**Hand-over after the customer visit: cordless robotic pool cleaner on tracks**

The customer is a brand that sells pool equipment online, straight to owners of family pools. They want a battery cleaner that drives over floor and walls by itself. They expect to sell 20,000 a year. Most of their returns today are leaks, parcel damage and worn parts that owners can't change.

What they need:

- Cleans floor and walls to 3 m deep, at 9 m/min or more, and turns at walls by itself.
- Draws 14 m³/h through the filter and runs 2 hours on a charge.
- Catches grit down to 0.2 mm and holds at least 3.5 litres of debris.
- No larger than 520 mm long, 430 mm wide and 270 mm high. No more than 8.5 kg dry.
- IP68 at 3 m. Lives outdoors, in sun and in chlorinated or salt water, from 4 to 45 °C.
- Charges from their stock charger: 25.2 V, 1.8 A, 5.5 x 2.1 mm plug.
- Lifted out by one hand while still full of water. Whatever closes the filter must hold 80 N from inside as that happens.
- Owners empty the filter and replace the worn scrubbing surface without tools.
- An 8 mm rod, for a child's finger, must not reach the pump's rotor.
- Drive and pump stop when it is out of the water.
- Their carton keeps parcel shocks to 25 g. It must arrive working.

We are a maker of small appliances, with partners for sheet metal, castings, machining, plastics, rubber, springs, extrusions, foam, circuit boards, coating and final assembly. Motors, batteries, seals and sensors come from catalogue suppliers.

---

**What holds it on a wall**

I aim at 7.57 kg and an estimated 7.32 litres of displacement, which leaves 2.5 N of weight under water. On a wall, friction must carry that. At a friction coefficient of 0.5 the tracks need 5 N of push.

The pump can supply it. 14 m³/h is 3.9 kg/s. Thrown out of the top at about 2.2 m/s, it pushes back with some 8.5 N. A centrifugal pump with side outlets would filter as well but wouldn't press the robot down. So I choose a propeller in a straight duct, 99 mm behind the front axle. That is ahead of the tracks' middle, so the push favours the end that leads up the wall.

**A flooded hull with one dry box**

A sealed hull of some 20 litres would need about 20 kg to sink, against the limit of 8.5 kg. The hull therefore floods, and motors, battery and boards share one dry box.

The battery lies in a well at the bottom of the box. Two stainless bars, 0.5 kg together, sit low in the hull, and two foam floats sit under the shell. The bars weigh 4.3 N under water. Without them the robot would float. At 66 mm long instead of 49 they would weigh 1.5 N more, and a wall would ask for 8 N of push, nearly all that the jet gives.

At 3 m, water presses the box's lid onto its gasket with about 870 N (213 x 140 mm at 29 kPa). The 14 screws matter when a box warms in the sun and pushes outward. A 4 mm silicone cord in a 3 mm groove is squeezed by a quarter. Ribs 10 mm deep stiffen the rear wall; I estimate 0.7 mm of bow there.

The box is PC-ABS. Its lid is clear PC and rises into a tower under the control strip, so button, lamps and charging socket share the dry room. Only three shafts leave it, each through a 688 bearing and a twin-lip seal.

**Tracks and roller from one ring gear**

Each side has a gearmotor of 117 rpm and 0.6 N m. Its 16-tooth pinion drives an 80-tooth ring inside the front wheel: 23.4 rpm and, after losses, 2.4 N m. A wheel turn moves 32 lugs of 14.2 mm, so the robot does 10.6 m/min.

A third motor could turn the brush roller, but it would add another sealed shaft. Instead a second pinion in each ring turns one half of the roller at 117 rpm. An estimated 0.2 N m of brush drag costs 1.0 N m at the wheel. Slipping tracks add about 0.3 N m: 11 N at a coefficient of 0.6, taken high to be safe, and 80 mm radius, shared by two wheels. That is 1.3 N m against 2.4.

At 0.6 N m the pinion's teeth carry 50 N, and the box's wall is too soft to hold them in mesh. A 16 mm journal beside the teeth runs in a bush in the chassis and takes that load. Wheels, pinions and wheel bushes are acetal; the pinion bushes are HDPE.

A sprung idler would give sand a slide to jam. I mould the EPDM track 1% short and stretch it on. The price is that wear can't be taken up.

The fins reach 2 mm past the tracks, both at the floor and at a wall ahead. Each brush is a slit mat with barbed tabs that hook into the core, so an owner can pull it off with the roller in place.

**Pump and guards**

The propeller needs an estimated 0.115 N m at 3,000 rpm; the motor gives 0.13. That leaves 0.015 for the drag of seal and bearing, still to be measured; if they take more, the motor must be stronger. Twenty vanes below it swirl the water against its turn, so that the jet leaves straight. Their gaps, under 8 mm, also guard the inlet. The outlet grille has 5 mm between bars and 7.1 mm at its sides.

The motor loses about 12 W. An aluminium plate spreads this under the lid, with water above.

**Filter from the top**

A filter underneath would mean turning a wet robot over. A lift-out basket under a hinged lid doesn't. It holds about 4.2 litres behind 180 micron cloth. A flap over its intake keeps the dirt in as the robot leaves the water.

The basket's lid has 0.3 mm of play on its straps, so without a seal it would let grit past the cloth. A silicone ring snaps onto the lid's skirt, and its soft lip seals on the basket's wall. The lip is moulded to reach 0.7 mm past the wall's face; the model shows it bent, as fitted. The lid can shift sideways by 0.4 mm, so at least 0.3 mm of press is left all round.

Of the 80 N on the lid, the latch takes 48 N and the hinges 32 N, by their distances from the lid's middle. Four barbs lie 3 mm under the hatch's edge, and 5 mm of travel frees them. The spring gives 4.3 N at rest and 7 N pressed.

**Pieces and processes at 20,000 a year**

That volume carries injection moulds, which form bosses, ribs and guides in one shot. They ask for draft and even walls, 2.8 mm on the shells. Shells, lid and side covers are ASA for the sun; the hinge arms and propeller are PA6-GF30. Bearing and seal seats are bored after moulding.

Flat metal pieces are stamped, in 316 wherever they get wet. Flaps, pads and filter cloth are cut from sheet. The ballast is sawn bar, drilled and tapped.

**Power, leads and sensing**

The 25.2 V charger sets six cells in series. With two such rows of 3.4 Ah cells in parallel, the pack has 22.2 V, 6.8 Ah and 151 Wh. Cells of 2.6 Ah would give 115 Wh, which lasts 1.7 hours at full flow, or two hours with the pump slowed to some 13 m³/h. The price of the larger ones is a dearer pack and a longer charge.

Current limits are 1.4 A for each track and 5.2 A for the pump: 8 A in all, behind a 10 A fuse. An ultrasonic sensor in the nose finds walls, and two electrodes on the strip sense water. When they are dry, the controller stops the motors. A comparator of their own also opens a switch in the motors' feed, in case the controller hangs. The controller is fed ahead of that switch, or the robot couldn't be started beside the pool. No lead crosses a moving joint. The nose sensor plugs into a sealed M8 socket, so the box stays shut when it is changed.

**Assembly and service**

1. Drain flaps, ballast, intake seal and nose go on the chassis.
2. The motor box is filled, plugged up, closed and leak-tested on the bench, then screwed in from below.
3. The basket drops in. Shell, lid and deck go on as one unit, with six screws from below.
4. Roller, pinions, wheels, tracks and side covers follow, then the brush mats.

Tracks and wheels come off after two screws a side. A motor or battery means opening the box and testing it again.

**Check against the brief**

- **Size:** met; about 468 x 387 x 240 mm over brush, stretched tracks and cap, against 520 x 430 x 270.
- **Mass:** met by estimate, 7.6 kg against 8.5.
- **Speed:** 10.6 m/min at the motors' rated 24 V, roughly 9.8 at the pack's 22.2 V, without slip; to be tested in water. Scaled the same way, it drops under 9 below roughly 20.4 V, which the pack reaches before it is empty. The speed at the real load must be worked out there, and a faster gear ratio chosen if it falls short.
- **Wall climbing:** to be tested. 8.5 N against 5 N holds down to a friction coefficient of 0.3, and slimy tiles may give less; if it slips there, the jet must push harder. The price is that only 2.5 N of weight is left, and 4% more displacement than I estimate would float the robot: it must be weighed under water before the bars are cut, and whether it sinks level is to be tried.
- **Turning at walls:** to be tested.
- **Flow of 14 m³/h:** to be tested.
- **Two hours:** not shown yet. At full flow, 52 W for the pump and 16 W for the tracks drain 151 Wh in 2.2 hours. The boards, cold and age can use up the 0.2 hours to spare. That is still to be timed, in cold water too; if it fails, the pack must grow or the pump draw less.
- **Grit:** to be tested. The cloth stops 0.18 mm, and the ring's lip stays pressed on the basket's wall whatever the lid's play; this is to be tried with fine sand. The ring makes the lid stiffer to lift off.
- **Debris:** met, 4.2 litres against 3.5.
- **IP68 at 3 m:** to be tested.
- **Sun, salt and 4 to 45 °C:** to be tested. The pump motor runs an estimated 30 K over the water, and the controller slows the pump when the pack reaches 50 °C.
- **Charger:** met; six cells at 4.2 V make 25.2 V, and the 5.5 x 2.1 mm socket is rated 5 A against 1.8.
- **One-handed lift:** to be tested with a full hull. Six drain slots start emptying it at once.
- **80 N on the lid:** to be tested. The latch's keeper is the tight spot: by leverage it carries about 77 N. In the 1.21 mm sheet of the drain strips that would mean up to 230 MPa, which is near the yield of soft 316. So the keeper is 2 mm thick and sees 84 MPa, at the price of a stamping of its own.
- **No tools:** met for the basket; the brush change is to be tried with owners.
- **8 mm rod:** met at inlet (gaps under 8 mm) and outlet (7.1 mm at most).
- **Stop out of water:** to be tested. It relies on the electrodes, which act through the controller and through their own switch in the motors' feed; there is no separate emergency stop.
- **25 g in the carton:** to be tested. The battery clamp sees about 130 MPa (158 N, spread over 90 mm of a 138 mm span). That leaves out the squeeze of its pads, and its DX51D steel has no guaranteed yield. Before release the squeeze must be added and a grade with a stated yield chosen.

design.py (build123d, millimetres) builds the pieces and their assembly, and ends with product, the parts list, where each made piece names the folder of its shop programs. Its other words: bodies: what moves as one, the first standing still; joins: how the copies of a body hold; joints: a tree, each at 0 in the pose drawn; after: joints that move first; holds_by: the pair that keeps a setting, or hand, or load; stops: copies that meet at the end of a range; couples: gears, screws, belts and cables; rolls: how it runs on the floor; springs: their two ends; cables: drawn only; order: each copy with the way it comes from, and how far; show: about six seconds of the product at work; comes_out: pulls right out; along: threaded on before the wire is fixed; slings: cloth or cord fast to two bodies; bends: pressed aside as the other moves; in_place: wound, tied or threaded where it sits; yearly: how many are made in a year; spec: the ratings, loads, sizes and flows of such a product; drives: what moves each axis. Part 1 of 3:

FILE: design.py
"""Cordless tracked pool cleaner. x across, y rearward from the front axle, z up from the floor."""
import functools
import math

from build123d import *


UP, DOWN, SIDES = (0, 0, 1), (0, 0, -1), (-1, 1)
WALL, DRAFT = 2.8, 0.6  # shells; degrees
SMALL_HOLE = 3.4  # passes a 2.9 mm screw

# Tracks and wheels
FRONT_Z, REAR_Z, WHEELBASE = 80, 48.4, 337.5
TRACK_X, TRACK_W, LUGS, LUG_H, BELT_T, SIPE = 171.25, 35.5, 73, 5.5, 4.5, 1.2
TRACK_PULL = 2.6  # how far each wheel stretches the track, which is moulded 1% short
BELT_TOOTH_H, BELT_TOOTH_W, FRONT_RIBS, REAR_RIBS = 3.8, 27.5, 32, 18
WHEEL_X, WHEEL_W, WEB_Z, HUB_D, AXLE_D, AXLE_PLAY = 152.5, 33, 12.5, 41, 30, 0.3
BUSH_D, BUSH_FLANGE, AXLE_SEAT_X, RIM_T, RIM_GAP = 35.6, 2, 168, 1.5, 0.8
COVER_R, COVER_X, COVER_H, COVER_WALL, FIELD_DEPTH, FIELD_INSET = 68, 188, 5.6, 2.2, 3.2, 12
BAND = (184, 228)  # y + z at the two edges of the cover's slanted band
HUB_CAP_D, CUP_D, WEEP_HOLE, WEEP_D = 28.6, 16, (11.5, 58.5), 2
COVER_PEGS = [(116, 90), (156, 50)]
AXLES = [(0, FRONT_Z), (WHEELBASE, REAR_Z)]
TRACK_CENTRES = [(TRACK_PULL, FRONT_Z), (WHEELBASE - TRACK_PULL, REAR_Z)]
TRACK_SLOPE = 2 * math.atan((FRONT_Z - REAR_Z) / WHEELBASE)
BELT_IN_R = FRONT_Z - LUG_H - BELT_T

# Ring gear and pinions
MODULE, RING_TEETH, PINION_TEETH, SHIFT, BACKLASH, GEAR_W, PINION_W, PINION_X = 1.5, 80, 16, 0.3, 0.3, 8, 7.3, 156.3
GEAR_RATIO = RING_TEETH / PINION_TEETH
PINION_Y = MODULE * (RING_TEETH - PINION_TEETH) / 2
DRIVE_JOURNAL_L = 13

# Roller
ROLLER_ANGLE = 45  # below the front axle, ahead of it
ROLLER_Y, ROLLER_Z = -PINION_Y * math.cos(math.radians(ROLLER_ANGLE)), FRONT_Z - PINION_Y * math.sin(math.radians(ROLLER_ANGLE))
ROLLER_IN, ROLLER_OUT, RING_D, RING_T, SLEEVE_D = 1.2, 144.4, 56, 2.5, 50
FIN_PRESS, FIN_ROWS, FIN_W, FIN_PITCH, FIN_STAGGER, FIN_T = 2, 10, 27, 44, 8.8, 2.2
FIN_R = ROLLER_Z + FIN_PRESS  # floor and wall bend each fin as it passes
SLIT, TAB_T, TAB_L, TAB_Z, TAB_BARB = 1.4, 2.2, 12, (5, 24, 43), 1.4  # the seam of a brush mat and the tabs along it
CORE_D, CORE_BORE, HEX, HEX_DEPTH, JOURNAL_D, PINION_BUSH_D = 45.6, 39, 12, 14, 16, 20
ROLLER_PIN_D, HANGER_T, HANGER_Z, HANGER_SCREWS = 8, 1.52, 34, [(11, 27), (11, 43)]
CORE_L = ROLLER_OUT - ROLLER_IN - 2 * RING_T

# Chassis and nose
FLANGE_R, FLANGE_IN, FLANGE_X, PLATE_X = 73, 145, 151.5, 148.2
PINION_SEATS = [(FLANGE_X + 2.5, ROLLER_Y, ROLLER_Z), (FLANGE_X + 1.5, PINION_Y, FRONT_Z)]  # for the bushes of brush pinion and drive pinion
NOSE_R, NOSE_Z, NOSE_COVE, HORN_Z, HORN_D, HORN_BLEND, SONAR_Y, SONAR_D = 63.5, 90, 3, 113.8, 29, 1.5, -32, 16
FLOOR_Z, FLOOR_T, HOOD_R, HOOD_Y, SPLIT_Z, TUB_Y = 14, 3, 50, -58.5, 89, 337
TUB_CORNER_X, TUB_SLANT = 124.7, 35  # the tub's rear corners
NOSE_SCREWS, NOSE_TAB_Y = [(-90, 112), (90, 112)], -36
TOWERS = [(126, -3, 168), (121.5, 164, 105), (121, 278, 95)]  # screw towers under the middle shell
INTAKE_X, INTAKE_Y, INTAKE_W, COLLAR_Z, SCRAPER_Y, SCRAPER_Z = 75, 195, 24, 35, 212, 7
COLLAR_T, SEAL_LIP, SEAL_PRESS = 2.4, 1.4, 1
DRAIN_X, DRAIN_Y, DRAIN_SCREW_Y, DRAIN_SCREW_PITCH = 50, 321, 307, 44
BALLAST_X, BALLAST_Y, BALLAST, BALLAST_PITCH = 104, 78, (49, 50.8, 12.7), 36

# Middle shell
SKIRT_X, SKIRT_Y, SKIRT_R = 150, (-64.5, 338), (46, 38)
HANDLE_Z, SLOT_Y, SLOT_X, SLOT_W, SLOT_Z, SLOT_BLEND, BROW_Y = 166, -38, 96, 20, 143, 2.5, -39.2
SWELL_X, SWELL_H = 97, 6  # the round grip under the handle
VENTS, VENT = [(s * x, y) for s in SIDES for x in (114.3, 123) for y in (-34.3, -43.3)], (5.5, 2)
MEDAL_Y, MEDAL_Z, MEDAL_D = 21, 168, 21  # the round boss on each flank
HANDLE_SCREWS = [(-103, -53), (-36, -54.4), (36, -54.4), (103, -53)]
HATCH_X, HATCH_Y, HATCH_NOTCH = 111, (152, 310), (11, 38)
FLOAT_X, FLOAT_Y, FLOAT = 101, 87, (42, 50, 16)

# Deck and lid
TOP_X, TOP_Y, TOP_R, SEAM_Y = 134, (-7, 326), (40, 34), 138
CROWN = [(0, 0, 0), (0.3, 7, 6.5), (4, 11.5, 10), (14, 14, 12), (32, 18.5, 15.6), (66, 22.4, 18.4), (105, 22.6, 18.4)]  # inset, rise at the front, rise at the rear
STRIP_X, STRIP_Y, STRIP_R, STRIP_Z, STRIP_T, PLINTH_R = 68, 33.5, 23.5, 219.5, 1.5, 28
BUTTON_D, CAP_D, CAP_THREAD, CAP_PITCH, CAP_Z, ELECTRODE_X, ELECTRODE_Y = 23, 44, 18, 1.5, 233.8, 34, 18.3
CAP_GASKET_D, CAP_GASKET_T, CAP_BORE, CAP_TAPPED = 16.8, 2, 16.5, 7.7
RETAINER_D, RETAINER_T, RETAINER_FLAT, BUTTON_SEAT = 35, 2, 16.9, 1.2
PUMP_Y, GRILLE_D, DUCT_D, GRILLE_Z, GRILLE_TILT, GRILLE_PITCH = 99, 54, 64, 218.6, 3, 6.4
GRILLE_T, GRILLE_TAPER, GRILLE_BAR, GRILLE_CROSS_BAR = 4, 3.6, 0.92, 1.3  # the bars thin out to these widths towards the propeller
DECK_SCREWS = [(s * x, y) for s in SIDES for x, y in ((108, 22), (74, 131))]
HINGE_X, HINGE_Y, HINGE_Z, LID_OPEN = 62, 113, 209.5, 100
NECK_R, NECK_W, ARM_T, ARM_Z, ARM_FOOT_T, ARM_HOLE, ARM_SCREWS = 27.5, 9.5, 4.5, 205, 5, 3.8, (156, 182)
HINGE_LUGS = [s * HINGE_X + k * 6.9 for s in SIDES for k in SIDES]

# Latch of the lid
LATCH_W, LATCH_END, LATCH_Z, LATCH_WALL, LATCH_PLAY, LATCH_TRAVEL, LATCH_BITE, KEEPER_Y, KEEPER_T = 36, 322.5, (205.6, 216), 2, 0.25, 5, 3, 297, 2
SPRING_D, SPRING_WIRE, SPRING_COILS, SPRING_FREE, SPRING_L = 7, 0.6, 8, 26, 18  # 4.3 N at rest, 7 N pressed
LATCH_LEG = (HATCH_Y[1] - 3.2, HATCH_Y[1] - 0.6)
SPRING_Y, SPRING_Z = LATCH_LEG[0] - SPRING_L, LATCH_Z[0] + LATCH_WALL + SPRING_D / 2 + 0.2
LATCH_SCREWS = [(s * DRAIN_SCREW_PITCH / 2, KEEPER_Y) for s in SIDES]  # the keeper has the drain strips' outline, in thicker sheet

# Motor box
BOX_X, BOX_Y, BOX_Z, BOX_FRONT, BOX_R, BOX_WALL, BOX_RIM, BOX_LID_T = 104.1, (5, 140), (53, 148), 20.3, 14, 3, 13, 3.2
WELL_X, WELL_Y, WELL_Z, WELL_FLARE, BOX_FOOT_Z = 61, (62.5, 138.3), 20, 6, 40
BOX_RIBS, BOX_RIB_DEPTH = (12, 40, 56), 10
BOX_RIM_T, BOX_BOSS_H, BOSS_WEB = 4.2, 7.5, 2.2
LID_RIBS, LID_RIB_H, BRACE_X, BRACE_H, BRACE_KNEE = (-48, 40), 6, 78, 14, 112
BOX_FEET = [(s * 85, y) for s in SIDES for y in (34, 122)]
BOX_SCREWS = [(x, y) for x in (-76, -24, 24, 76) for y in (-3.8, 148.8)] + [(s * 112.9, y) for s in SIDES for y in (30, 66, 112)]
GASKET_OFFSET, GASKET_D, GROOVE, GROOVE_FLOOR = 2.3, 4, (5.2, 3), 1.8
MOTOR_X, GEARMOTOR_X, MOTOR_PCD, SEAT_T, SEAL_D, SHAFT_D, SHAFT_FLAT, SHAFT_L, HUB_Z = 100, 98.4, 35, 4, 19, 8, 3, 38, 20
BEARING_D, BEARING_W, SEAT_PRESS, PAD_R, RING_SEAT = 16, 5, 0.06, 23, 0.8  # bearing 688; the last is the depth of the seats for 1 mm O-rings
PINION_LAND, IMPELLER_LAND = 1.6, 0.8  # width of the lands in a hub's bore
SEAL_Z, BOSS_END = SEAT_T + BEARING_W + 0.4, HUB_Z - 1.5
IMPELLER_D, BLADES, BLADE_Z, BLADE_ROOT, BLADE_LAND, DUCT_Z, DUCT_SCREW_R = 57.4, 4, 13, 4, 0.5, 171, 40
BLADE_CHORD, BLADE_RISE, BLADE_T, BLADE_CREST = (7.6, 24), (7.8, 5.3), (2, 1.5), 0.3  # at root and tip; the arch leans to the leading edge
VANES, VANE_R, VANE_T, VANE_TURN = 20, (28.5, 36.5), 1.8, 42
SPREADER_T, SPREADER_X, SPREADER_Y = 2.28, 92, (70, 88, 133)
BATTERY, BATTERY_Y, CLAMP_X, CLAMP_W, CLAMP_T, PAD_L, PAD_T, PAD_SQUEEZE = (112, 67, 41), 100.8, 69, 24, 2.66, 90, 3, 0.3
BATTERY_Z = WELL_Z + BOX_WALL + PAD_T * (1 - PAD_SQUEEZE)
CLAMP_Z = BATTERY_Z + BATTERY[2] + PAD_T * (1 - PAD_SQUEEZE)
BOARD_T, MAIN_Z, MAIN_X, MAIN_Y, MAIN_NOTCH = 1.6, 108, 77, (16.5, 80), (25, 68)
MAIN_SCREWS = [(s * 72, y) for s in SIDES for y in (21, 75.5)] + [(0, 21)]
PANEL_Z, PANEL_X, PANEL_W, PANEL_SCREWS = 207, (-80, 44), 22, (-50, 37)
LAMPS = [(x, y) for y in (-7.5, 7.5) for x in (-22.5, -7.5, 7.5, 22.5)]
SONAR_SOCKET, STEM_D, STEM_L, STEM_FLAT, PLUG_Z, PLUG_ARM = (54, 73), 12, 11, 5.3, 8, (20, 13.5)
LEAD_OUTLET = (22, -73.5)  # on the side of a gearmotor's encoder cap: radius, and distance from its face
PLUGS = {"battery": (48, 73), "pump": (-48, 73), "right motor": (-68, 48), "left motor": (68, 48), "panel": (-30, 22), "sonar": (18, 22), "charge": (52, 22),
         "thermistor": (12, 62)}
PANEL_PLUGS = {"main": (-30, 0), "electrodes": (24, 0)}

# Filter basket
BASKET_X, BASKET_Y, BASKET_Z, BASKET_R, BASKET_WALL, BASKET_DRAFT = 104.5, (158.5, 303.5), (22, 182), 12, 2.2, 2
WINDOW_ROWS, MESH_T, CHIMNEY_Z, GRIP_Z = [(44, 103), (111, 170)], 0.3, 38, 213
BASKET_MIDDLE, HOLD_DOWN_Y = sum(BASKET_Y) / 2, (205, 268)
GUIDE_Z, GUIDE_FLARE, GUIDE_PLAY, GUIDE_SPACING = (38, 70), 12, 0.5, (34, 50)
HOOK_W, HOOK_T, HOOK_L, HOOK_FLARE, NUB_Z, NUB_X = 20, 1.6, 35, 8, -20, 3.3
FLAP_T, FLAP_PEG, FLAP_HEM, FLAP_HOLE, FLAP_STRIP_T, FLAP_STRIP_W, FLAP_SCREW_Y, FLAP_SCREW_PITCH = 1.5, 1.2, 6, 5.6, 1.21, 9, 176, 70
INTAKE_FLAP_T, INTAKE_PEG = 2, 1.6
LID_PLAY, LID_SKIRT, RING_PRESS = 0.4, 2.6, 0.7  # from the basket's wall in to its lid's shoulder and skirt, and out to the tip of the ring's lip as moulded


def seam(y):
    """Height of the joint between the blue shell and the white top."""
    return 193.3 + 0.036 * y


def ledge(y):
    """Height of the blue shell's ledge, which runs out into the handle."""
    return 183 - 0.167 * y


# ---------------------------------------------------------------- plain shapes

def lean(h, degrees=DRAFT):
    return abs(h) * math.tan(math.radians(degrees))


def polar(r, degrees, centre=(0, 0)):
    return centre[0] + r * math.cos(math.radians(degrees)), centre[1] + r * math.sin(math.radians(degrees))


def place(at, axis=UP, x=None):
    return Plane(at, x_dir=x or ((0, 1, 0) if axis[0] else (1, 0, 0)), z_dir=axis).location


def turned(profile, at=(0, 0, 0), axis=UP):
    """A body of revolution from (radius, height) points."""
    return place(at, axis) * Solid.revolve(Face(Wire.make_polygon([(r, 0, h) for r, h in profile])), 360, Axis.Z)


def peg(at, axis, d, h, draft=DRAFT):
    """A boss or core pin, d across at its root."""
    return turned([(0, 0), (d / 2, 0), (d / 2 - lean(h, draft), h), (0, h)], at, axis)


def rod(at, axis, d, h):
    return peg(at, axis, d, h, 0)


def annulus(bore, d, z0, z1):
    return turned([(bore / 2, z0), (d / 2, z0), (d / 2, z1), (bore / 2, z1)])


def pilot(at, axis, screw, depth):
    """The cored hole for a thread-forming screw, with its lead-in."""
    r = 0.4 * screw
    return turned([(0, -0.1), (r + 0.5, -0.1), (r, 0.4), (r - lean(depth, 0.5), depth), (0, depth)], at, axis)


def contour(points):
    """A flat face through (x, y) corners; a third number rounds that corner."""
    corners, runs = [Vector(p[0], p[1]) for p in points], []
    for k, (p, c) in enumerate(zip(points, corners)):
        if len(p) == 2:
            runs.append((c, c, []))
            continue
        a, b = (corners[k - 1] - c).normalized(), (corners[(k + 1) % len(corners)] - c).normalized()
        half = math.acos(a.dot(b)) / 2
        start, end = c + a * (p[2] / math.tan(half)), c + b * (p[2] / math.tan(half))
        runs.append((start, end, [Edge.make_three_point_arc(start, c + (a + b).normalized() * (p[2] / math.sin(half) - p[2]), end)]))
    edges = []
    for (_, end, arc), (start, _, _) in zip(runs, runs[1:] + runs[:1]):
        edges += arc + ([Edge.make_line(end, start)] if (end - start).length > 1e-6 else [])
    return Face(Wire(edges))


def oblong(x0, x1, y0, y1, r=0):
    return contour([(x, y, r) if r else (x, y) for x, y in ((x0, y0), (x1, y0), (x1, y1), (x0, y1))])


def raised(face, z0, z1, draft=DRAFT):
    """An outline at z0, drawn to z1 and narrowing on the way."""
    face = Pos(0, 0, z0) * face
    face = face if face.normal_at().Z * (z1 - z0) > 0 else Face(Wire([e.reversed() for e in face.outer_wire().order_edges()[::-1]]))
    if not draft:
        return Solid.extrude(face, (0, 0, z1 - z0))
    return Solid.extrude_taper(face, (0, 0, z1 - z0), draft)


def block(x0, x1, y0, y1, z0, z1, r=0, draft=DRAFT):
    return raised(oblong(min(x0, x1), max(x0, x1), min(y0, y1), max(y0, y1), r), z0, z1, draft)


def brick(x0, x1, y0, y1, z0, z1, r=0):
    return block(x0, x1, y0, y1, z0, z1, r, 0)


def across(face, x0, x1, draft=0):
    """A (y, z) outline drawn along x."""
    return Plane.YZ.location * raised(face, x0, x1, draft)


def stadium(x, y, r):
    return oblong(-x - r, x + r, y - r, y + r, r)


def hexagon(flats):
    return contour([polar(flats / math.sqrt(3), 60 * k) for k in range(6)])


def both(shape):
    return [shape, shape.mirror(Plane.YZ)]


def arc(centre, r, a0, a1):
    return Edge.make_three_point_arc(*(polar(r, a, centre) for a in (a0, (a0 + a1) / 2, a1)))


def closed(*runs):
    """A face from edges and points in order, with straight lines between them."""
    ends = [(r @ 0, r @ 1) if isinstance(r, Edge) else (Vector(r), Vector(r)) for r in runs]
    edges = []
    for run, (_, end), (start, _) in zip(runs, ends, ends[1:] + ends[:1]):
        edges += ([run] if isinstance(run, Edge) else []) + ([Edge.make_line(end, start)] if (end - start).length > 1e-6 else [])
    return Face(Wire(edges))


def top_run(centres):
    """The outward angle of the upper straight between two wheels that stand on the floor."""
    return 90 - 2 * math.degrees(math.atan((FRONT_Z - REAR_Z) / (centres[1][0] - centres[0][0])))


def teardrop(r, centres=AXLES):
    """The outline round two centres in (y, z), r from the front one."""
    top = top_run(centres)
    return closed(arc(centres[0], r, top, 270), arc(centres[1], r - FRONT_Z + REAR_Z, -90, top))


def gear_outline(teeth, root, tip, play):
    """Involute teeth of 20 degrees, the first along +x; play widens each tooth at the pitch circle."""
    pressure, pitch = math.radians(20), MODULE * teeth / 2
    base, thick = pitch * math.cos(pressure), MODULE * (math.pi / 2 + 2 * SHIFT * math.tan(pressure)) + play

    def half(r):
        t = math.acos(min(base / r, 1))
        return math.degrees(thick / (2 * pitch) + math.tan(pressure) - pressure - math.tan(t) + t)

    radii, runs = (max(root, base), (max(root, base) + tip) / 2, tip), []
    for a in (360 * k / teeth for k in range(teeth)):
        rise = Edge.make_three_point_arc(*(polar(r, a - half(r)) for r in radii))
        fall = Edge.make_three_point_arc(*(polar(r, a + half(r)) for r in radii[::-1]))
        runs += [polar(root, a - half(root) - 1), rise, fall, polar(root, a + half(root) + 1)] if root < base else [rise, fall]
    return closed(*runs)


# ---------------------------------------------------------------- sculpted bodies

QUARTER = [1, math.sqrt(0.5), 1]


def ring(x, y, r, z, inset=0.0, rear_x=None):
    """Control points of a rounded outline: half width x, front and rear y, front and rear corner radius; z is a function of y."""
    xf, xr, y0, y1, rf, rr = x - inset, (rear_x or x) - inset, y[0] + inset, y[1] - inset, r[0] - inset, r[1] - inset
    half = [(xf - rf, y0), (xf, y0), (xf, y0 + rf), (xr, y1 - rr), (xr, y1), (xr - rr, y1)]
    return [Vector(a, b, z(b)) for a, b in half + [(-a, b) for a, b in half[::-1]]]


def skin(*bands):
    """A solid through bands of rings: straight between two rings, flowing past the middle ones of three or more."""
    faces = [Face(Wire([e for k in range(0, 12, 3) for e in (Edge.make_bezier(*p[k:k + 3], weights=QUARTER), Edge.make_line(p[k + 2], p[(k + 3) % 12]))]))
             for p in (bands[0][0], bands[-1][-1])]
    for band in bands:
        for k in range(0, 12, 3):
            faces.append(Face.make_bezier_surface([p[k:k + 3] for p in band], [QUARTER] * len(band)))
            faces.append(Face.make_bezier_surface([[p[k + 2], p[(k + 3) % 12]] for p in band]))
    return Solid(Shell(faces)).fix()


def over(height, rise):
    return lambda y: height(y) + rise


def slope(y0, z0, y1, z1):
    return lambda y: z0 + (z1 - z0) * (y - y0) / (y1 - y0)


@functools.cache
def shell_body(w=0.0):
    """The blue shell, w under its skin: skirt, shoulder, ledge and the faceted upper tier."""
    front, rear = SKIRT_Y
    hem = ring(SKIRT_X + 1, (front - 1, rear + 1), SKIRT_R, over(ledge, -75 - w), w)
    shoulder = ring(SKIRT_X, SKIRT_Y, SKIRT_R, over(ledge, -7 - 0.3 * w), w)
    bevel = ring(SKIRT_X - 0.4, (front + 1.5, rear - 0.5), SKIRT_R, over(ledge, -2 - 0.7 * w), 0.8 * w)
    rim = ring(SKIRT_X - 3.8, (front + 9.5, rear - 4), (42, 36), over(ledge, -w), 0.5 * w)
    foot = ring(SKIRT_X - 4.6, (-20, rear - 4.8), (50, 36), over(ledge, -w), 0.75 * w)
    crease = ring(SKIRT_X - 5.3, (-17, TOP_Y[1] + 0.7), (49, TOP_R[1]), lambda y: max(ledge(y) + 1, 177.7 + 0.074 * y) - w, 0.85 * w, TOP_X + 0.9 - 0.15 * w)
    top = ring(TOP_X, TOP_Y, TOP_R, over(seam, -w), 0.95 * w)
    return skin([hem, shoulder], [shoulder, bevel, rim], [rim, foot], [foot, crease], [crease, top])


@functools.cache
def crown_body(w=0.0):
    """The white top without plinth and hump, w under its skin."""
    rings = []
    for (inset, front, rear), inward, downward in zip(CROWN, (1, 1, 0.7, 0.25, 0.1, 0, 0), (1, 0.3, 0.8, 1, 1, 1, 1)):
        y = (TOP_Y[0] + inset, TOP_Y[1] - inset)
        rise = slope(y[0], front - w * downward, y[1], rear - w * downward) if inset else lambda _: -w
        rings.append(ring(TOP_X - inset, y, [max(r - inset / 2, 20) for r in TOP_R], lambda v: seam(v) + rise(v), w * inward))
    return skin(rings[:4], rings[3:])


@functools.cache
def deck_body(w=0.0):
    """The crown with the plinth that carries the control strip."""
    def level(side, front, rear, z, sink):
        r = (front + rear) / 2 - 0.5
        return ring(STRIP_X + side, (STRIP_Y - front, STRIP_Y + rear), (r, r), over(z, -w * sink), w * (1.15 - sink) * 1.1)

    deck, top = slope(-2, 200.5, 70, 211.5), lambda y: STRIP_Z + 0.5
    foot = level(PLINTH_R + 26, PLINTH_R + 9.5, PLINTH_R + 14, deck, 0.6)
    root = level(PLINTH_R + 26.4, PLINTH_R + 9.9, PLINTH_R + 14.4, over(deck, -4), 0.6)
    cove = level(PLINTH_R + 5, PLINTH_R + 4.5, PLINTH_R + 4, slope(0, 206, 66, 215), 0.6)
    flank = level(PLINTH_R + 1.6, PLINTH_R + 1.6, PLINTH_R + 1.6, over(top, -1.8), 0.5)
    edge = level(PLINTH_R + 1, PLINTH_R + 1, PLINTH_R + 1, top, 0.8)
    rim = level(PLINTH_R - 1, PLINTH_R - 1, PLINTH_R - 1, top, 1)
    return crown_body(w) + skin([root, foot], [foot, cove, flank], [flank, edge, rim])


@functools.cache
def lid_body(w=0.0):
    """The crown with the wedge-shaped hump at its rear."""
    def level(front_x, rear_x, y, r, z, sink):
        return ring(front_x, y, (r, r), over(slope(225, z[0], 305, z[1]), -w * sink), w * (1.25 - sink), rear_x)

    foot = level(52, 92, (180, 323.5), 16, (212, 208.5), 0.5)
    cove = level(36, 62, (200, 322.5), 14, (215, 215), 0.6)
    flank = level(31, 53, (208, 321), 13, (216.5, 223), 0.6)
    edge = level(27.5, 46, (212, 319.5), 12, (219.5, 230.6), 0.8)
    top = level(23, 39, (216, 306), 8, (219.5, 230.6), 1)
    return crown_body(w) + skin([foot, cove, flank], [flank, edge, top])


def lid_side(gap):
    """All that lies behind the lid's seam, which leans forward at the top so that the lid swings clear."""
    return across(contour([(SEAM_Y + gap, 150), (SEAM_Y + gap, HINGE_Z + 2), (SEAM_Y + gap - 12, 260), (400, 260), (400, 150)]), -200, 200)


def under_seam(rise, x0, x1, y0, y1):
    return across(contour([(y0, 100), (y1, 100), (y1, seam(y1) + rise), (y0, seam(y0) + rise)]), x0, x1)


# ---------------------------------------------------------------- chassis

def flange_x(z, way):
    """Inner face of the chassis's side: drafted upward in the tub (way 1), downward in the roller bay (-1)."""
    return FLANGE_IN + way * (z - SPLIT_Z) * math.tan(math.radians(0.55))


def between_flanges(way):
    face = contour([(s * flange_x(z, way), z) for s, z in ((-1, -40), (1, -40), (1, 220), (-1, 220))])
    return Solid.extrude(Plane.XZ.offset(-450) * face, (0, -600, 0))


def hanger_pocket(w):
    return block(-4 - w, 22 + w, 5, 52 + w, FLOOR_Z - 1, HANGER_Z + w, 3 + w, 1)


@functools.cache
def tub_body(w):
    """What lies w inside the chassis's floor, roller hood and rear wall."""
    hood, floor = HOOD_R + w, FLOOR_Z + w
    front = math.degrees(math.acos((HOOD_Y - ROLLER_Y) / hood))
    ahead = [(HOOD_Y, SPLIT_Z), (-130, SPLIT_Z), (-130, 220)] if w else [(HOOD_Y, 220)]
    side = closed(arc((ROLLER_Y, ROLLER_Z), hood, 0, front), *ahead, (400, 220), (400, floor), (ROLLER_Y + hood + 0.6, floor))
    rear, corner, slant = TUB_Y + 1.4 - w, TUB_CORNER_X - w * math.tan(math.radians(TUB_SLANT / 2)), math.tan(math.radians(TUB_SLANT))
    half = [(160, -200), (160, rear - (160 - corner) * slant), (corner, rear, SKIRT_R[1] - w)]
    plan = raised(contour(half + [(-x, *rest) for x, *rest in half[::-1]]), 220, 0)
    return (across(side, -155, 155) & plan) - hanger_pocket(w)


def tower(x, y, top, base, w):
    """A hollow screw tower, w outside the bore that the screwdriver passes."""
    return turned([(0, base), (4.7 + w + lean(top - base, 0.8), base), (4.7 + w, top - 3 + w * 1.2), (0, top - 3 + w * 1.2)], (x, y, 0))


def chassis_towers(w):
    high = [tower(s * x, y, z, FLOOR_Z - 1 if y > 0 else 70, w) for s in SIDES for x, y, z in TOWERS]
    return high + [tower(x, y, BOX_FOOT_Z, FLOOR_Z - 1, w) for x, y in BOX_FEET]


def tower_brace():
    """The gusset that takes the handle's pull from the left front tower to the roller's hood."""
    x, y, top = TOWERS[0]
    return block(x - 1.5, x + 1.5, ROLLER_Y - 10, y, 80, top, 0, 0.55) & across(contour([(ROLLER_Y - 16, 80), (y, 80), (y, top - 12)]), x - 2, x + 2)


def intake_plan(w):
    return oblong(-INTAKE_X - w, INTAKE_X + w, INTAKE_Y - INTAKE_W / 2 - w, INTAKE_Y + INTAKE_W / 2 + w, 4 + w)


def intake(w, z0, z1, draft=1):
    return raised(intake_plan(w), z0, z1, draft)


def intake_collar():
    """Its tapered top leads the basket's chimney on."""
    floor, neck = FLOOR_Z + FLOOR_T, COLLAR_Z - 3
    return intake(COLLAR_T, floor, neck) + intake(COLLAR_T - lean(neck - floor, 1), neck, COLLAR_Z, 22)


def basket_guides():
    """Eight ribs whose ramps bring the basket over the collar before it gets there."""
    floor, (knee, top), ribs = FLOOR_Z + FLOOR_T, GUIDE_Z, []
    for facing, out, _ in BASKET_WALLS:
        near = out - lean(BASKET_Z[1] - knee, BASKET_DRAFT) + GUIDE_PLAY
        far = near + GUIDE_FLARE + 3
        side = contour([(near - lean(knee - floor, BASKET_DRAFT), floor), (far + 1, floor), (far, top), (near + GUIDE_FLARE, top), (near, knee)])
        rib = Plane.XZ.location * raised(side, -2, 2, 0) & block(0, 2 * out, -1.3, 1.3, floor, top, 0, 0.55)
        ribs += [Pos(0, BASKET_MIDDLE) * Rot(0, 0, facing) * Pos(0, s * GUIDE_SPACING[facing % 180 // 90]) * rib for s in SIDES]
    return ribs


def side_frame():
    """The left side of the chassis from outside: rim, ribs, axles and bearing bosses."""
    out, shoulder, end = (1, 0, 0), WHEEL_X - 0.4 - PLATE_X, WHEEL_X + WHEEL_W + 0.2 - PLATE_X
    roots = [(PLATE_X, y, z) for y, z in AXLES]
    ribs = [oblong(y - 1, y + 1, 9, 151 - y * math.tan(TRACK_SLOPE)) for y in range(95, 300, 40)] + [oblong(94.5, 295.5, 65, 67)]
    with BuildPart() as frame:
        add(across(teardrop(FLANGE_R), FLANGE_IN - 2, FLANGE_X, DRAFT))
        add(across(teardrop(FLANGE_R - WALL - 0.2), FLANGE_X, PLATE_X, 2), mode=Mode.SUBTRACT)
        add([across(rib, PLATE_X, FLANGE_X - 0.5, 2) for rib in ribs])
        add([turned([(17.8, 0), (20.2, 0), (20, shoulder), (18, shoulder)], root, out) for root in roots])
        add([turned([(12, 0), (AXLE_D / 2 + lean(shoulder), 0), (AXLE_D / 2 - lean(WHEEL_W), end - 0.6), (AXLE_D / 2 - 0.9, end), (12 + lean(end), end)], root, out) for root in roots])
        add([peg(root, out, 8.8, AXLE_SEAT_X - PLATE_X) for root in roots])
        add([across(oblong(y - wide, y + wide, z - high, z + high), PLATE_X, AXLE_SEAT_X - 4, DRAFT) for y, z in AXLES for wide, high in ((12.8, 1), (1, 12.8))])
        add([pilot((AXLE_SEAT_X, y, z), (-1, 0, 0), 4.2, AXLE_SEAT_X - PLATE_X) for y, z in AXLES], mode=Mode.SUBTRACT)
        add([turned([(3.9, 0), (6.7, 0), (6.4, 30), (4.2, 30)], (PLATE_X, y, z), out) for y, z in COVER_PEGS])
        add([peg((PLATE_X, y, z), out, PINION_BUSH_D + 5, x - PLATE_X) for x, y, z in PINION_SEATS])
    return frame.part


SHELL_SCREWS = [(s * x, y, z) for s in SIDES for x, y, z in TOWERS]
DRAIN_SCREWS = [(s * DRAIN_X + k * DRAIN_SCREW_PITCH / 2, DRAIN_SCREW_Y) for s in SIDES for k in SIDES]
BALLAST_SCREWS = [(s * BALLAST_X + k * BALLAST_PITCH / 2, BALLAST_Y) for s in SIDES for k in SIDES]


def make_chassis():
    room, floor, hood = tub_body(FLOOR_T) & between_flanges(1), FLOOR_Z + FLOOR_T, ROLLER_Z + HOOD_R + 1
    with BuildPart() as chassis:
        add(tub_body(0) & across(teardrop(FLANGE_R - 0.3), -FLANGE_IN - 2, FLANGE_IN + 2))
        add(both(side_frame() - between_flanges(-1)))
        add(room, mode=Mode.SUBTRACT)
        # screw towers for the middle shell and the motor box
        add([t & tub_body(FLOOR_T / 2) for t in chassis_towers(2.5) + both(tower_brace())])
        add(chassis_towers(0), mode=Mode.SUBTRACT)
        # intake collar, scraper, rails and guides for the basket, ribs that set the motor box to the ring gears, screw bosses and tabs for the front panel
        add([block(-INTAKE_X - 10, INTAKE_X + 10, SCRAPER_Y - 1.2, SCRAPER_Y + 1.2, FLOOR_Z, SCRAPER_Z, 0, 2), peg((0, SCRAPER_Y, FLOOR_Z), DOWN, 4.8, FLOOR_Z - SCRAPER_Z, 2),
             intake_collar(), *basket_guides(), block(-90, 90, 262, 264, floor, BASKET_Z[0], 0, 1),
             *both(block(89, 91, BASKET_Y[0] + 2, BASKET_Y[1] - 2, floor, BASKET_Z[0], 0, 1)),
             *[block(x - 3.5, x + 3.5, *sorted((y + k * 3.85, y + k * 6.2)), BOX_FOOT_Z, BOX_FOOT_Z + 2.5, 0, 10) for x, y in BOX_FEET[::2] for k in SIDES],
             *[peg((x, y, floor), UP, 6.6, 7.5) for x, y in DRAIN_SCREWS],
             *[peg((x, y, FLOOR_Z), DOWN, FLAP_HOLE - 0.2, FLAP_PEG) for x, y in DRAIN_SCREWS],
             *[peg((x, y, HANGER_Z + FLOOR_T), UP, 7.6, 12) for x, y in HANGER_SCREWS],
             *[block(x - 8, x + 8, NOSE_TAB_Y - 0.16, NOSE_TAB_Y + 3, hood, z + 6, 0, 0.55) for x, z in NOSE_SCREWS],
             *[block(x + dx - 1, x + dx + 1, NOSE_TAB_Y + 1, NOSE_TAB_Y + 10, hood, z, 0, 1) for x, z in NOSE_SCREWS for dx in (-6.4, 6.4)]])
        # intake, room for the sonar's horn, drain slots and screw holes
        add([intake(0.3, FLOOR_Z - 1, COLLAR_Z + 1), horn(2.5),
             *[brick(s * DRAIN_X + dx - 8, s * DRAIN_X + dx + 8, DRAIN_Y - 4, DRAIN_Y + 4, FLOOR_Z - 1, floor + 1, 2) for s in SIDES for dx in (-20, 0, 20)],
             *[rod((x, y, z - 4), UP, 4.4, 5) for x, y, z in SHELL_SCREWS + [(x, y, BOX_FOOT_Z) for x, y in BOX_FEET]],
             *[rod((x, y, FLOOR_Z - 1), UP, 4.6, 5) for x, y in BALLAST_SCREWS],
             *[pilot((x, y, FLOOR_Z - FLAP_PEG), UP, 2.9, 9.7) for x, y in DRAIN_SCREWS],
             *[pilot((x, y, HANGER_Z), UP, 3.5, 13) for x, y in HANGER_SCREWS],
             *[rod((x, NOSE_TAB_Y - 1, z), (0, 1, 0), 4.2, 5) for x, z in NOSE_SCREWS],
             *[hole for seat in PINION_SEATS for hole in both(peg(seat, (-1, 0, 0), PINION_BUSH_D, 11, 0.55))]], mode=Mode.SUBTRACT)
    return chassis.part


def nose_drum(r, x=FLANGE_IN - 0.3):
    return rod((-x, 0, FRONT_Z), (1, 0, 0), 2 * r, 2 * x)


def nose_skin(w, x=FLANGE_IN - 0.3):
    """The nose, w outside its face, with the cove that runs up to the flange at each end."""
    r, end = NOSE_R + w, FLANGE_IN - 1.1 - w
    half = [(r, end, NOSE_COVE - w), (r + NOSE_COVE + 0.2, end), (r + NOSE_COVE + 0.2, x - 0.2), (r - WALL / 2, x), (0, x)]
    section = Plane.XZ * contour(half + [(a, -b, *rest) for a, b, *rest in half[::-1]])
    return place((0, 0, FRONT_Z), (1, 0, 0)) * Solid.revolve(section, 360, Axis.Z)


def horn(w):
    """The sonar's horn, w outside its bore."""
    mouth, throat = HORN_D / 2 + w, SONAR_D / 2 + 0.15 + w
    return turned([(0, -36), (mouth + 1.2, -36), (mouth - 0.5, -11 + 0.4 * w), (mouth - 2.4, -4.5 + 0.7 * w), (throat + 0.2, w), (throat, 12), (0, 12)],
                  (0, SONAR_Y, HORN_Z), (0, 1, 0))


NOSE_EDGE = [(-70, NOSE_Z - 0.4), (NOSE_TAB_Y + 2, NOSE_Z + 1.6)]  # the drafted lower edge


def make_front_panel():
    back = (0, 1, 0)
    with BuildPart() as panel:
        add(nose_skin(0))
        add(nose_drum(NOSE_R - WALL, 200), mode=Mode.SUBTRACT)
        add(across(contour([*NOSE_EDGE, (NOSE_TAB_Y + 2, 150), (-70, 150)]), -200, 200), mode=Mode.INTERSECT)
        add(horn(2.2) & nose_drum(NOSE_R - WALL / 2))
        add(horn(0), mode=Mode.SUBTRACT)
        face = panel.faces().filter_by(lambda f: f.inner_wires() and f.center().Y < SONAR_Y - 10).sort_by(Axis.Y)[0]
        fillet(face.inner_wires()[0].edges(), HORN_BLEND)
        for x, z in NOSE_SCREWS:
            add(peg((x, NOSE_TAB_Y - 24.1, z), back, 7.9, 24) & nose_drum(NOSE_R - WALL / 2))
            add(pilot((x, NOSE_TAB_Y - 0.1, z), (0, -1, 0), 3.5, 14), mode=Mode.SUBTRACT)
    return panel.part


def make_intake_seal():
    """A ring stretched on the collar, drawn as moulded: the basket's floor bends its lip inward, and the filter's pressure drop presses the lip on."""
    floor, tip, edge = FLOOR_Z + FLOOR_T, BASKET_Z[0] + SEAL_PRESS, INTAKE_Y - INTAKE_W / 2
    section = [(COLLAR_T - 0.2, floor), (10, floor), (10, floor + 2), (6.5, tip), (6.5 - 0.8 * SEAL_LIP, tip - 0.6 * SEAL_LIP), (10 - 1.4 * SEAL_LIP, floor + 2), (COLLAR_T - 0.2, floor + 2)]
    with BuildPart() as seal:
        with BuildSketch(Plane.YZ):
            Polygon(*[(edge - w, z) for w, z in section], align=None)
        sweep(path=Pos(0, 0, floor) * intake_plan(COLLAR_T).outer_wire())
    return seal.part


def make_ballast():
    with BuildPart() as bar:
        Box(*BALLAST, align=(Align.CENTER, Align.CENTER, Align.MIN))
        with GridLocations(BALLAST_PITCH, 0, 2, 1):
            Cylinder(2, 3 * BALLAST[2], mode=Mode.SUBTRACT)
    return bar.part


def flap_holes(pitch, count):
    return [(pitch * (k - (count - 1) / 2), 0) for k in range(count)]


def flap(width, reach, pitch, count, thick):
    """A rubber leaf, held along y = 0 on pegs that stop its strip at a fifth of squeeze."""
    with BuildPart() as leaf:
        extrude(oblong(-width / 2, width / 2, -FLAP_HEM, reach, 3), thick, dir=UP)
        with Locations(*flap_holes(pitch, count)):
            Cylinder(FLAP_HOLE / 2, 10, mode=Mode.SUBTRACT)
    return leaf.part


def flap_strip(width, pitch, count, thick=FLAP_STRIP_T):
    with BuildPart() as strip:
        extrude(oblong(-width / 2, width / 2, -FLAP_STRIP_W / 2, FLAP_STRIP_W / 2, 2), thick, dir=UP)
        with Locations(*flap_holes(pitch, count)):
            Cylinder(SMALL_HOLE / 2, 10, mode=Mode.SUBTRACT)
    return strip.part


DRAIN_FLAP = (64, DRAIN_Y - DRAIN_SCREW_Y + 8, DRAIN_SCREW_PITCH, 2)
INTAKE_FLAP = (164, INTAKE_Y + INTAKE_W / 2 + 7 - FLAP_SCREW_Y, FLAP_SCREW_PITCH, 3)


def make_drain_flap():
    return flap(*DRAIN_FLAP, FLAP_T)


def make_drain_strip():
    return flap_strip(DRAIN_FLAP[0], *DRAIN_FLAP[2:])


def make_latch_keeper():
    """By leverage it carries 77 N, which is 84 MPa."""
    return flap_strip(DRAIN_FLAP[0], *DRAIN_FLAP[2:], KEEPER_T)


def make_intake_flap():
    """Sheet of 60 Shore A, stiff enough to stay on its seat under the water in the hull as the robot is lifted out."""
    return flap(*INTAKE_FLAP, INTAKE_FLAP_T)


def make_intake_strip():
    return flap_strip(INTAKE_FLAP[0], *INTAKE_FLAP[2:])


# ---------------------------------------------------------------- middle shell

@functools.cache
def under_shell():
    """What is cut from under the blue shell: it lies on the chassis's rim, and is open beneath the handle."""
    top = 90 - math.degrees(TRACK_SLOPE)
    rim = arc(AXLES[0], FLANGE_R, top, 124)
    rear = (420, (rim @ 0).Y - (420 - (rim @ 0).X) * math.tan(TRACK_SLOPE))
    scoop = Edge.make_three_point_arc((-42, HANDLE_Z - 14), (-46.6, HANDLE_Z - 3.8), (-56, HANDLE_Z))
    return across(closed(rim, scoop, (-130, HANDLE_Z), (-130, 20), (420, 20), rear), -220, 220)


def handle_slot(w, bottom):
    """The slot for the fingers, w outside its face."""
    return raised(stadium(SLOT_X - SLOT_W / 2, SLOT_Y, SLOT_W / 2 + w + 0.5), ledge(SLOT_Y) + 10, bottom, 3)


def shell_well(x, y, top, w):
    """The cored post that reaches down to a screw tower, w outside its core."""
    return turned([(0, top + 16.5 - w), (3.4 + w, top + 16.5 - w), (3.4 + w + lean(210 - top, 0.7), 210), (0, 210)], (x, y, 0))


def shell_brow():
    """The blue wall above the nose."""
    wall = block(-FLANGE_IN - 0.6, FLANGE_IN + 0.6, BROW_Y - 0.6, BROW_Y + 3, 195, 126) - nose_skin(0.3, 200)
    return wall & shell_body(WALL / 2)


def medal(w):
    """The round boss on the left flank, w outside its face."""
    r = MEDAL_D / 2 + w
    return turned([(0, 0), (r + 0.2, 0), (r, 4.6), (r - 0.5, 5.1), (r - 1.3, 5.1), (r - 1.7, 4.7), (0, 4.7)], (SKIRT_X - 4, MEDAL_Y, MEDAL_Z), (1, 0, 0))


def make_middle_shell():
    heart, wells = shell_body(WALL / 2), [(x, y, z) for x, y, z in SHELL_SCREWS if y > 0]
    lip = block(-TOP_X + 3.4, TOP_X - 3.4, TOP_Y[0] + 3.4, TOP_Y[1] - 3.4, 190, 210, TOP_R[0] - 3) - block(-TOP_X + 5.6, TOP_X - 5.6, -20, 340, 212, 180)
    with BuildPart() as shell:
        add(shell_body())
        add(both(medal(0)))
        add([shell_body(WALL), under_shell()], mode=Mode.SUBTRACT)
        add([shell_brow(), (handle_slot(2.5, SLOT_Z - 2.5) - brick(-120, 120, -70, BROW_Y + 1, 130, HANDLE_Z + 2.5)) & heart])
        # lip that locates deck and lid, level seats for the deck's screws, hinge lugs
        add([(lip & under_seam(2.5, -200, 200, 40, 280)) - under_seam(-1, -200, 200, 0, 330),
             *[rod((x, y, seam(y) - 3.1), UP, 8, 3.4) for x, y in DECK_SCREWS],
             *[block(x - 1.4, x + 1.4, HINGE_Y - 4.5, HINGE_Y + 4.5, seam(HINGE_Y) - 1, HINGE_Z + 3.4, 0, 0.55) for x in HINGE_LUGS]])
        # posts down to the chassis and bosses for the handle's underside
        add([*[peg((x, y, z + 25), DOWN, 8, 25) & heart if y < 0 else peg((x, y, z + 15), DOWN, 7.8, 15) for x, y, z in SHELL_SCREWS],
             *[block(x - 0.9, x + 0.9, y - 12, y + 12, z + 25, z + 2) & heart for x, y, z in SHELL_SCREWS if y < 0],
             *[shell_well(*well, 2.2) & heart for well in wells],
             *[peg((x, y, HANDLE_Z + 30), DOWN, 6.8, 27.5) & heart for x, y in HANDLE_SCREWS]])
        add(handle_slot(0, SLOT_Z), mode=Mode.SUBTRACT)
        fillet([e for e in shell.edges(Select.LAST) if all(abs(p.Z - ledge(p.Y)) < 0.01 and abs(p.X) < SLOT_X + 1 and abs(p.Y - SLOT_Y) < SLOT_W / 2 + 1
                                                           for p in (e @ 0, e @ 0.5, e @ 1))], SLOT_BLEND)
        add([brick(x - VENT[0] / 2, x + VENT[0] / 2, y - VENT[1] / 2, y + VENT[1] / 2, ledge(y) - 4, 200, 0.9) for x, y in VENTS], mode=Mode.SUBTRACT)
        # screw holes, and openings for basket, hinge arms, duct and control tower
        add([*[shell_well(*well, 0) for well in wells],
             *[pilot((x, y, z), UP, 3.5, 13 if y < 0 else 14) for x, y, z in SHELL_SCREWS],
             *[pilot((x, y, HANDLE_Z + 2.5), UP, 2.9, 19) for x, y in HANDLE_SCREWS],
             *[rod((x, y, seam(y) - 4), UP, 3.6, 5) for x, y in DECK_SCREWS],
             *both(rod((HINGE_X - 10, HINGE_Y, HINGE_Z), (1, 0, 0), 2.9, 20)),
             brick(-HATCH_X, HATCH_X, *HATCH_Y, 190, 212, 14),
             brick(-HATCH_X - HATCH_NOTCH[0], HATCH_X + HATCH_NOTCH[0], BASKET_MIDDLE - HATCH_NOTCH[1] / 2, BASKET_MIDDLE + HATCH_NOTCH[1] / 2, 190, 212, 6),
             *both(brick(HINGE_X - 5.4, HINGE_X + 5.4, HINGE_Y - 15, HATCH_Y[0] + 5, 190, 212)),
             rod((0, PUMP_Y, 190), UP, DUCT_D + 2, 20),
             raised(stadium(STRIP_X, STRIP_Y, STRIP_R + 0.9), 188, 210, 0)], mode=Mode.SUBTRACT)
    return shell.part


def grip_swell(w):
    """The round grip under the handle's bar, w under its face."""
    front, rear = SKIRT_Y[0] + WALL + 0.3, SLOT_Y - SLOT_W / 2 + 0.8
    with BuildPart() as swell:
        add(block(w - SWELL_X, SWELL_X - w, front + w, rear - w, HANDLE_Z + 1.1 * w, HANDLE_Z - SWELL_H + w, 6.5 - w, 4))
        fillet(swell.edges().group_by(Axis.Z)[0], 4.5 - w)
    return swell.part


def grip_hollow():
    return grip_swell(2.4) - [block(x - 5.4, x + 5.4, y - 9, y + 9, HANDLE_Z - SWELL_H, HANDLE_Z + 3, 0, 1) for x, y in HANDLE_SCREWS[1:3]]


def make_handle_underside():
    """A plate with the grip, which is a trough and so bears the hand's pull."""
    inset, r = WALL + 0.1, SKIRT_R[0]
    with BuildPart() as plate:
        add(brick(inset - SKIRT_X, SKIRT_X - inset, SKIRT_Y[0] + inset, 60, HANDLE_Z, HANDLE_Z + 2.5, r - inset))
        add(brick(-200, 200, BROW_Y - 0.7, 100, 100, 200), mode=Mode.SUBTRACT)
        add(raised(stadium(SLOT_X - SLOT_W / 2, SLOT_Y, SLOT_W / 2 - 1), 160, 175, 0), mode=Mode.SUBTRACT)
        add(grip_swell(0))
        # hollow of the grip and wells for its screws
        add([grip_hollow(), *[peg((x, y, HANDLE_Z - SWELL_H), UP, 6.6, SWELL_H, 1) for x, y in HANDLE_SCREWS[1:3]]], mode=Mode.SUBTRACT)
        with Locations(*[(x, y, HANDLE_Z) for x, y in HANDLE_SCREWS]):
            Cylinder(1.8, 10, mode=Mode.SUBTRACT)
    return plate.part


def make_float():
    """Closed-cell foam."""
    with BuildPart() as foam:
        add(block(-FLOAT[0] / 2, FLOAT[0] / 2, -FLOAT[1] / 2, FLOAT[1] / 2, 0, FLOAT[2], 6, 2))
        fillet(foam.edges().group_by(Axis.Z)[-1], 3)
    return foam.part


# ---------------------------------------------------------------- deck and lid

def tether_notch():
    return across(contour([(-12, 185), (0, 185), (0, seam(0) + 2.4), (-12, seam(0) + 2.4)]), STRIP_X - 1.3, STRIP_X + 1.3)


def make_deck():
    heart = deck_body(WALL / 2)
    with BuildPart() as deck:
        add(deck_body())
        add(deck_body(WALL), mode=Mode.SUBTRACT)
        add(lid_side(-0.25), mode=Mode.SUBTRACT)
        add(raised(stadium(STRIP_X, STRIP_Y, STRIP_R + 0.4), 212, 225, 0), mode=Mode.SUBTRACT)
        add(rod((0, PUMP_Y, 205), UP, DUCT_D + 0.8, 20), mode=Mode.SUBTRACT)
        add(tether_notch(), mode=Mode.SUBTRACT)
        for x, y in DECK_SCREWS[1::2]:  # stops for the open lid, tied to the rear screw bosses
            add(block(x, math.copysign(HINGE_X - 6, x), y + 0.6, y + 3.6, 225, HINGE_Z + 3, 0, 1.5) & heart)
        for x, y in DECK_SCREWS:
            add(peg((x, y, seam(y) + 25.3), DOWN, 7, 25) & heart)
            add(pilot((x, y, seam(y) + 0.3), UP, 2.9, 10.5), mode=Mode.SUBTRACT)
    return deck.part


def finger_notch():
    return block(-32, 32, 317, 340, 200, 219, 2, 4)

def make_lid():
    heart, wall_y, roof = lid_body(WALL / 2), HATCH_Y[1] + LATCH_BITE, LATCH_Z[1] + LATCH_PLAY
    with BuildPart() as lid:
        add(lid_body())
        add(lid_body(WALL), mode=Mode.SUBTRACT)
        add(lid_side(0.25), mode=Mode.INTERSECT)
        # finger notch under the hump, walled in so that the pump draws no water through it, with a gate for the latch's button
        add(finger_notch(), mode=Mode.SUBTRACT)
        walls = [(-35.8, 35.8, wall_y, wall_y + 2.4)] + [(s * 33.4, s * 35.8, wall_y, TOP_Y[1] + 4) for s in SIDES]
        add([block(*wall, 235, seam(TOP_Y[1]) + 0.2) & heart for wall in walls])
        add(block(-LATCH_W / 2 - LATCH_PLAY - 0.15, LATCH_W / 2 + LATCH_PLAY + 0.15, wall_y - 1, wall_y + 3.4, LATCH_Z[0] - 1, roof), mode=Mode.SUBTRACT)
        # the blade that the latch's spring pushes against, and the rib that the latch slides under
        blade, foot = LATCH_W / 2 - LATCH_WALL - LATCH_PLAY, LATCH_Z[0] + LATCH_WALL + LATCH_PLAY
        add(block(-blade, blade, SPRING_Y - 2.1, SPRING_Y + 0.2, 232, foot + 1.5, 0, 0.55) & heart)
        add(block(0.22 - blade, blade - 0.22, SPRING_Y - 1.88, SPRING_Y - 0.02, foot + 1.5, foot, 0, 20))
        add(block(-1.1, 1.1, SPRING_Y - LATCH_TRAVEL - 6, wall_y + 1, 232, roof) & heart)
        # bosses for hinge arms and keeper, and a rib that keeps the basket down; a basket put in back to front meets it, and the lid stays open
        for x, y, z, screw, deep in [(s * HINGE_X, y, ARM_Z, 3.5, 10.8) for s in SIDES for y in ARM_SCREWS] + [(x, y, LATCH_Z[0] - LATCH_PLAY, 2.9, 19) for x, y in LATCH_SCREWS]:
            add(peg((x, y, z + 25), DOWN, 2.4 * screw, 25) & heart)
            add(pilot((x, y, z), UP, screw, deep), mode=Mode.SUBTRACT)
        add(block(-1.1, 1.1, *HOLD_DOWN_Y, 230, GRIP_Z + 0.4) & heart)
    return lid.part


BARB_Z = seam(HATCH_Y[1]) - WALL - 0.4


def latch_cells():
    """The hollows of the latch, cored from above: spring, slot over the barbs, and button."""
    x, top, floor, gate = LATCH_W / 2 - LATCH_WALL, LATCH_Z[1], LATCH_Z[0] + LATCH_WALL, HATCH_Y[1] + LATCH_BITE + 0.4
    cheeks = [block(s * (SPRING_D / 2 + 0.3), s * (SPRING_D / 2 + 2.3), SPRING_Y + LATCH_TRAVEL, LATCH_LEG[0] + 1, floor, top) for s in SIDES]
    return [block(-x, x, SPRING_Y - 2, LATCH_LEG[0], top, floor) - cheeks, block(-x, x, LATCH_LEG[1], gate, top, LATCH_Z[0]),
            block(-x, x, gate + LATCH_WALL, LATCH_END - LATCH_WALL, top, floor)]


def make_latch_bolt():
    """A push button that slides forward against its spring. Its square barbs lie under the hatch's rear edge, and hold the lid against
    the 80 N of a flooded hull."""
    tip = HATCH_Y[1] + LATCH_BITE
    barb = contour([(LATCH_LEG[1] - 0.5, BARB_Z), (tip, BARB_Z), (tip, BARB_Z - 1), (LATCH_LEG[1] - 0.5, BARB_Z - 10.2)])
    with BuildPart() as bolt:
        add(block(-LATCH_W / 2, LATCH_W / 2, SPRING_Y - 2 - LATCH_WALL, LATCH_END, *LATCH_Z[::-1], 1.5))
        add(latch_cells(), mode=Mode.SUBTRACT)
        add(block(LATCH_WALL - LATCH_W / 2, LATCH_W / 2 - LATCH_WALL, *LATCH_LEG, LATCH_Z[0], BARB_Z - 10.2))
        for x in (-13.5, -4.5, 4.5, 13.5):
            add(across(barb, x - 2, x + 2) & block(x - 1.4, x + 1.4, LATCH_LEG[0], tip + 1, BARB_Z, BARB_Z - 11))
    return bolt.part


def make_latch_spring():
    with BuildPart() as coil:
        with BuildSketch():
            Circle(SPRING_D / 2)
            Circle(SPRING_D / 2 - SPRING_WIRE, mode=Mode.SUBTRACT)
        extrude(amount=SPRING_L)
    return coil.part


def make_hinge_arm():
    """A swan neck in (y, z) about the hinge pin."""
    foot, low = ARM_Z - HINGE_Z, -LID_OPEN - 11
    with BuildPart() as arm:
        for way in SIDES:
            add(across(closed(arc((0, 0), NECK_R + NECK_W, low, -7.5), arc((0, 0), NECK_R, -9.5, low)), 0, ARM_T / 2 * way, 1))
            add(across(Rot(0, 0, -LID_OPEN) * contour([(0, -3), (NECK_R + 3, -5.8), (NECK_R + 3, 3), (0, 3)]), 0, ARM_T / 2 * way, 0.5))
            add(peg((0, 0, 0), (way, 0, 0), 7.2, 5.1, 1))
            add(across(oblong(NECK_R + 2, ARM_SCREWS[1] - HINGE_Y + 5, foot - ARM_FOOT_T, foot), 0, 4.5 * way, 0.5))
        add(rod((-6, 0, 0), (1, 0, 0), 3.2, 12), mode=Mode.SUBTRACT)
        for y in ARM_SCREWS:
            add(rod((0, y - HINGE_Y, foot), DOWN, ARM_HOLE, ARM_FOOT_T), mode=Mode.SUBTRACT)
    return arm.part


def bent(points, t, r):
    """The section of a strip t thick along these corners of its middle line, bent at the inner radius r."""
    sides = []
    for side in SIDES:
        row = []
        for k, p in enumerate(points):
            a, b = (Vector(points[j + 1]) - Vector(points[j]) for j in (max(k - 1, 0), min(k, len(points) - 2)))
            a, b = a.normalized(), b.normalized()
            shift, turn = Vector(-(a + b).Y, (a + b).X) * (side * t / 2 / (1 + a.dot(b))), a.cross(b).Z
            row.append((p[0] + shift.X, p[1] + shift.Y, *([r + t * (turn * side < 0)] if abs(turn) > 1e-6 else [])))
        sides.append(row)
    return contour(sides[0] + sides[1][::-1])


# ---------------------------------------------------------------- controls

STRIP_HOLES = [(-STRIP_X, 0, BUTTON_D + 0.6), (STRIP_X, 0, CAP_THREAD + 1)] + [(s * ELECTRODE_X, ELECTRODE_Y - STRIP_Y, 3) for s in SIDES]


def make_control_strip():
    with BuildPart() as strip:
        with BuildSketch():
            SlotCenterToCenter(2 * STRIP_X, 2 * STRIP_R)
            for x, y, d in STRIP_HOLES:
                with Locations((x, y)):
                    Circle(d / 2, mode=Mode.SUBTRACT)
        extrude(amount=STRIP_T)
    return strip.part


def make_button():
    """A silicone dome; z = 0 is the underside of the strip. The retainer squeezes the bead under its flange by a fifth. The stem stands 0.7 off the switch."""
    r = BUTTON_D / 2
    flange = [(r - 2, -1), (r + 0.9, -1), (r + 1.3, -1.5), (r + 1.9, -1.5), (r + 2.3, -1), (r + 3.2, -1), (r + 3.2, 0), (r, 0)]
    with BuildPart() as button:
        with BuildSketch(Plane.XZ):
            add(contour([(0, -6.8), (2.3, -6.8), (2.5, 2.4), (r - 2.3, 2.4), *[(x, z - RETAINER_T) for x, z in flange],
                         (r - 0.1, 3.2, 1), (r - 1.6, 4.6, 1), (r - 3.4, 4.6), (r - 3.9, 4), (r - 4.8, 4), (r - 5.4, 4.5), (0, 4.1)]))
        revolve(axis=Axis.Z)
    return button.part


def make_button_retainer():
    """A ring that is welded by ultrasound onto a ledge in the box's lid, and clamps the button's flange."""
    with BuildPart() as retainer:
        with BuildSketch():
            Circle(RETAINER_D / 2)
            Circle(BUTTON_D / 2 + 0.3, mode=Mode.SUBTRACT)
        extrude(amount=RETAINER_T)
        chamfer(retainer.edges().group_by(Axis.Z)[0], 0.3)
        split(bisect_by=Plane.YZ.offset(RETAINER_FLAT), keep=Keep.BOTTOM)  # room for the gate's mark
    return retainer.part


def make_port_cap():
    """A four-winged screw cap; z = 0 is its underside."""
    top, wing, r = CAP_Z - STRIP_Z - STRIP_T - 0.2, 5.8, CAP_D / 2
    with BuildPart() as cap:
        add(turned([(0, 0), (r, 0), (r - 0.1, 1.6), (r - 1, 2.5), (0, 2.5)]))
        star = [(*polar(math.hypot(r - 1.4, wing - 1), a + k * math.degrees(math.atan((wing - 1) / (r - 1.4)))), 4.5) if k else (*polar(10.4, a + 45), 7)
                for a in range(0, 360, 90) for k in (-1, 1, 0)]
        extrude(Pos(0, 0, 2.5) * contour(star), top - 4.5, dir=UP, taper=2)
        fillet(cap.edges().group_by(Axis.Z)[-1], 1.4)
        add(turned([(0, top - 3), (11.2, top - 3), (11, top - 0.7), (10.3, top), (8.4, top), (8, top - 0.4), (3.6, top - 0.4), (3.2, top + 2), (0, top + 2)]))
        add(turned([(0, top + 2), (1.9, top + 2), (1.9, top + 4.4), (2.5, top + 4.7), (2.5, top + 5.7), (1.9, top + 6.3), (0, top + 6.3)]))
        add(peg((0, 0, 0), UP, CAP_BORE + 0.1, top - 2.6, 0.55), mode=Mode.SUBTRACT)
        add(rod((0, 0, 0), UP, CAP_THREAD, CAP_TAPPED), mode=Mode.SUBTRACT)  # tapped M18 x 1.5
        add(peg((0, 0, top - 2.6), UP, 2.4, 3.6), mode=Mode.SUBTRACT)
        with PolarLocations(0, 4):
            add(block(CAP_THREAD / 2 + 2.4, r - 3.8, -2.8, 2.8, 0, top - 4.2, 2, 1), mode=Mode.SUBTRACT)
    return cap.part


def make_cap_gasket():
    """A liner, pushed in past the cap's thread."""
    with BuildPart() as disc:
        Cylinder(CAP_GASKET_D / 2, CAP_GASKET_T, align=(Align.CENTER, Align.CENTER, Align.MIN))
    return disc.part


TETHER_Z = CAP_Z + 3.1
TETHER_LINE = [(STRIP_Y - 12, TETHER_Z - 0.7), (STRIP_Y - 26, 232.2), (STRIP_Y - 37, 226.5), (STRIP_Y - 46, 218.6), (STRIP_Y - 51.3, 207), (STRIP_Y - 48, 197.6), (TOP_Y[0] - 1, seam(0) + 1.2)]
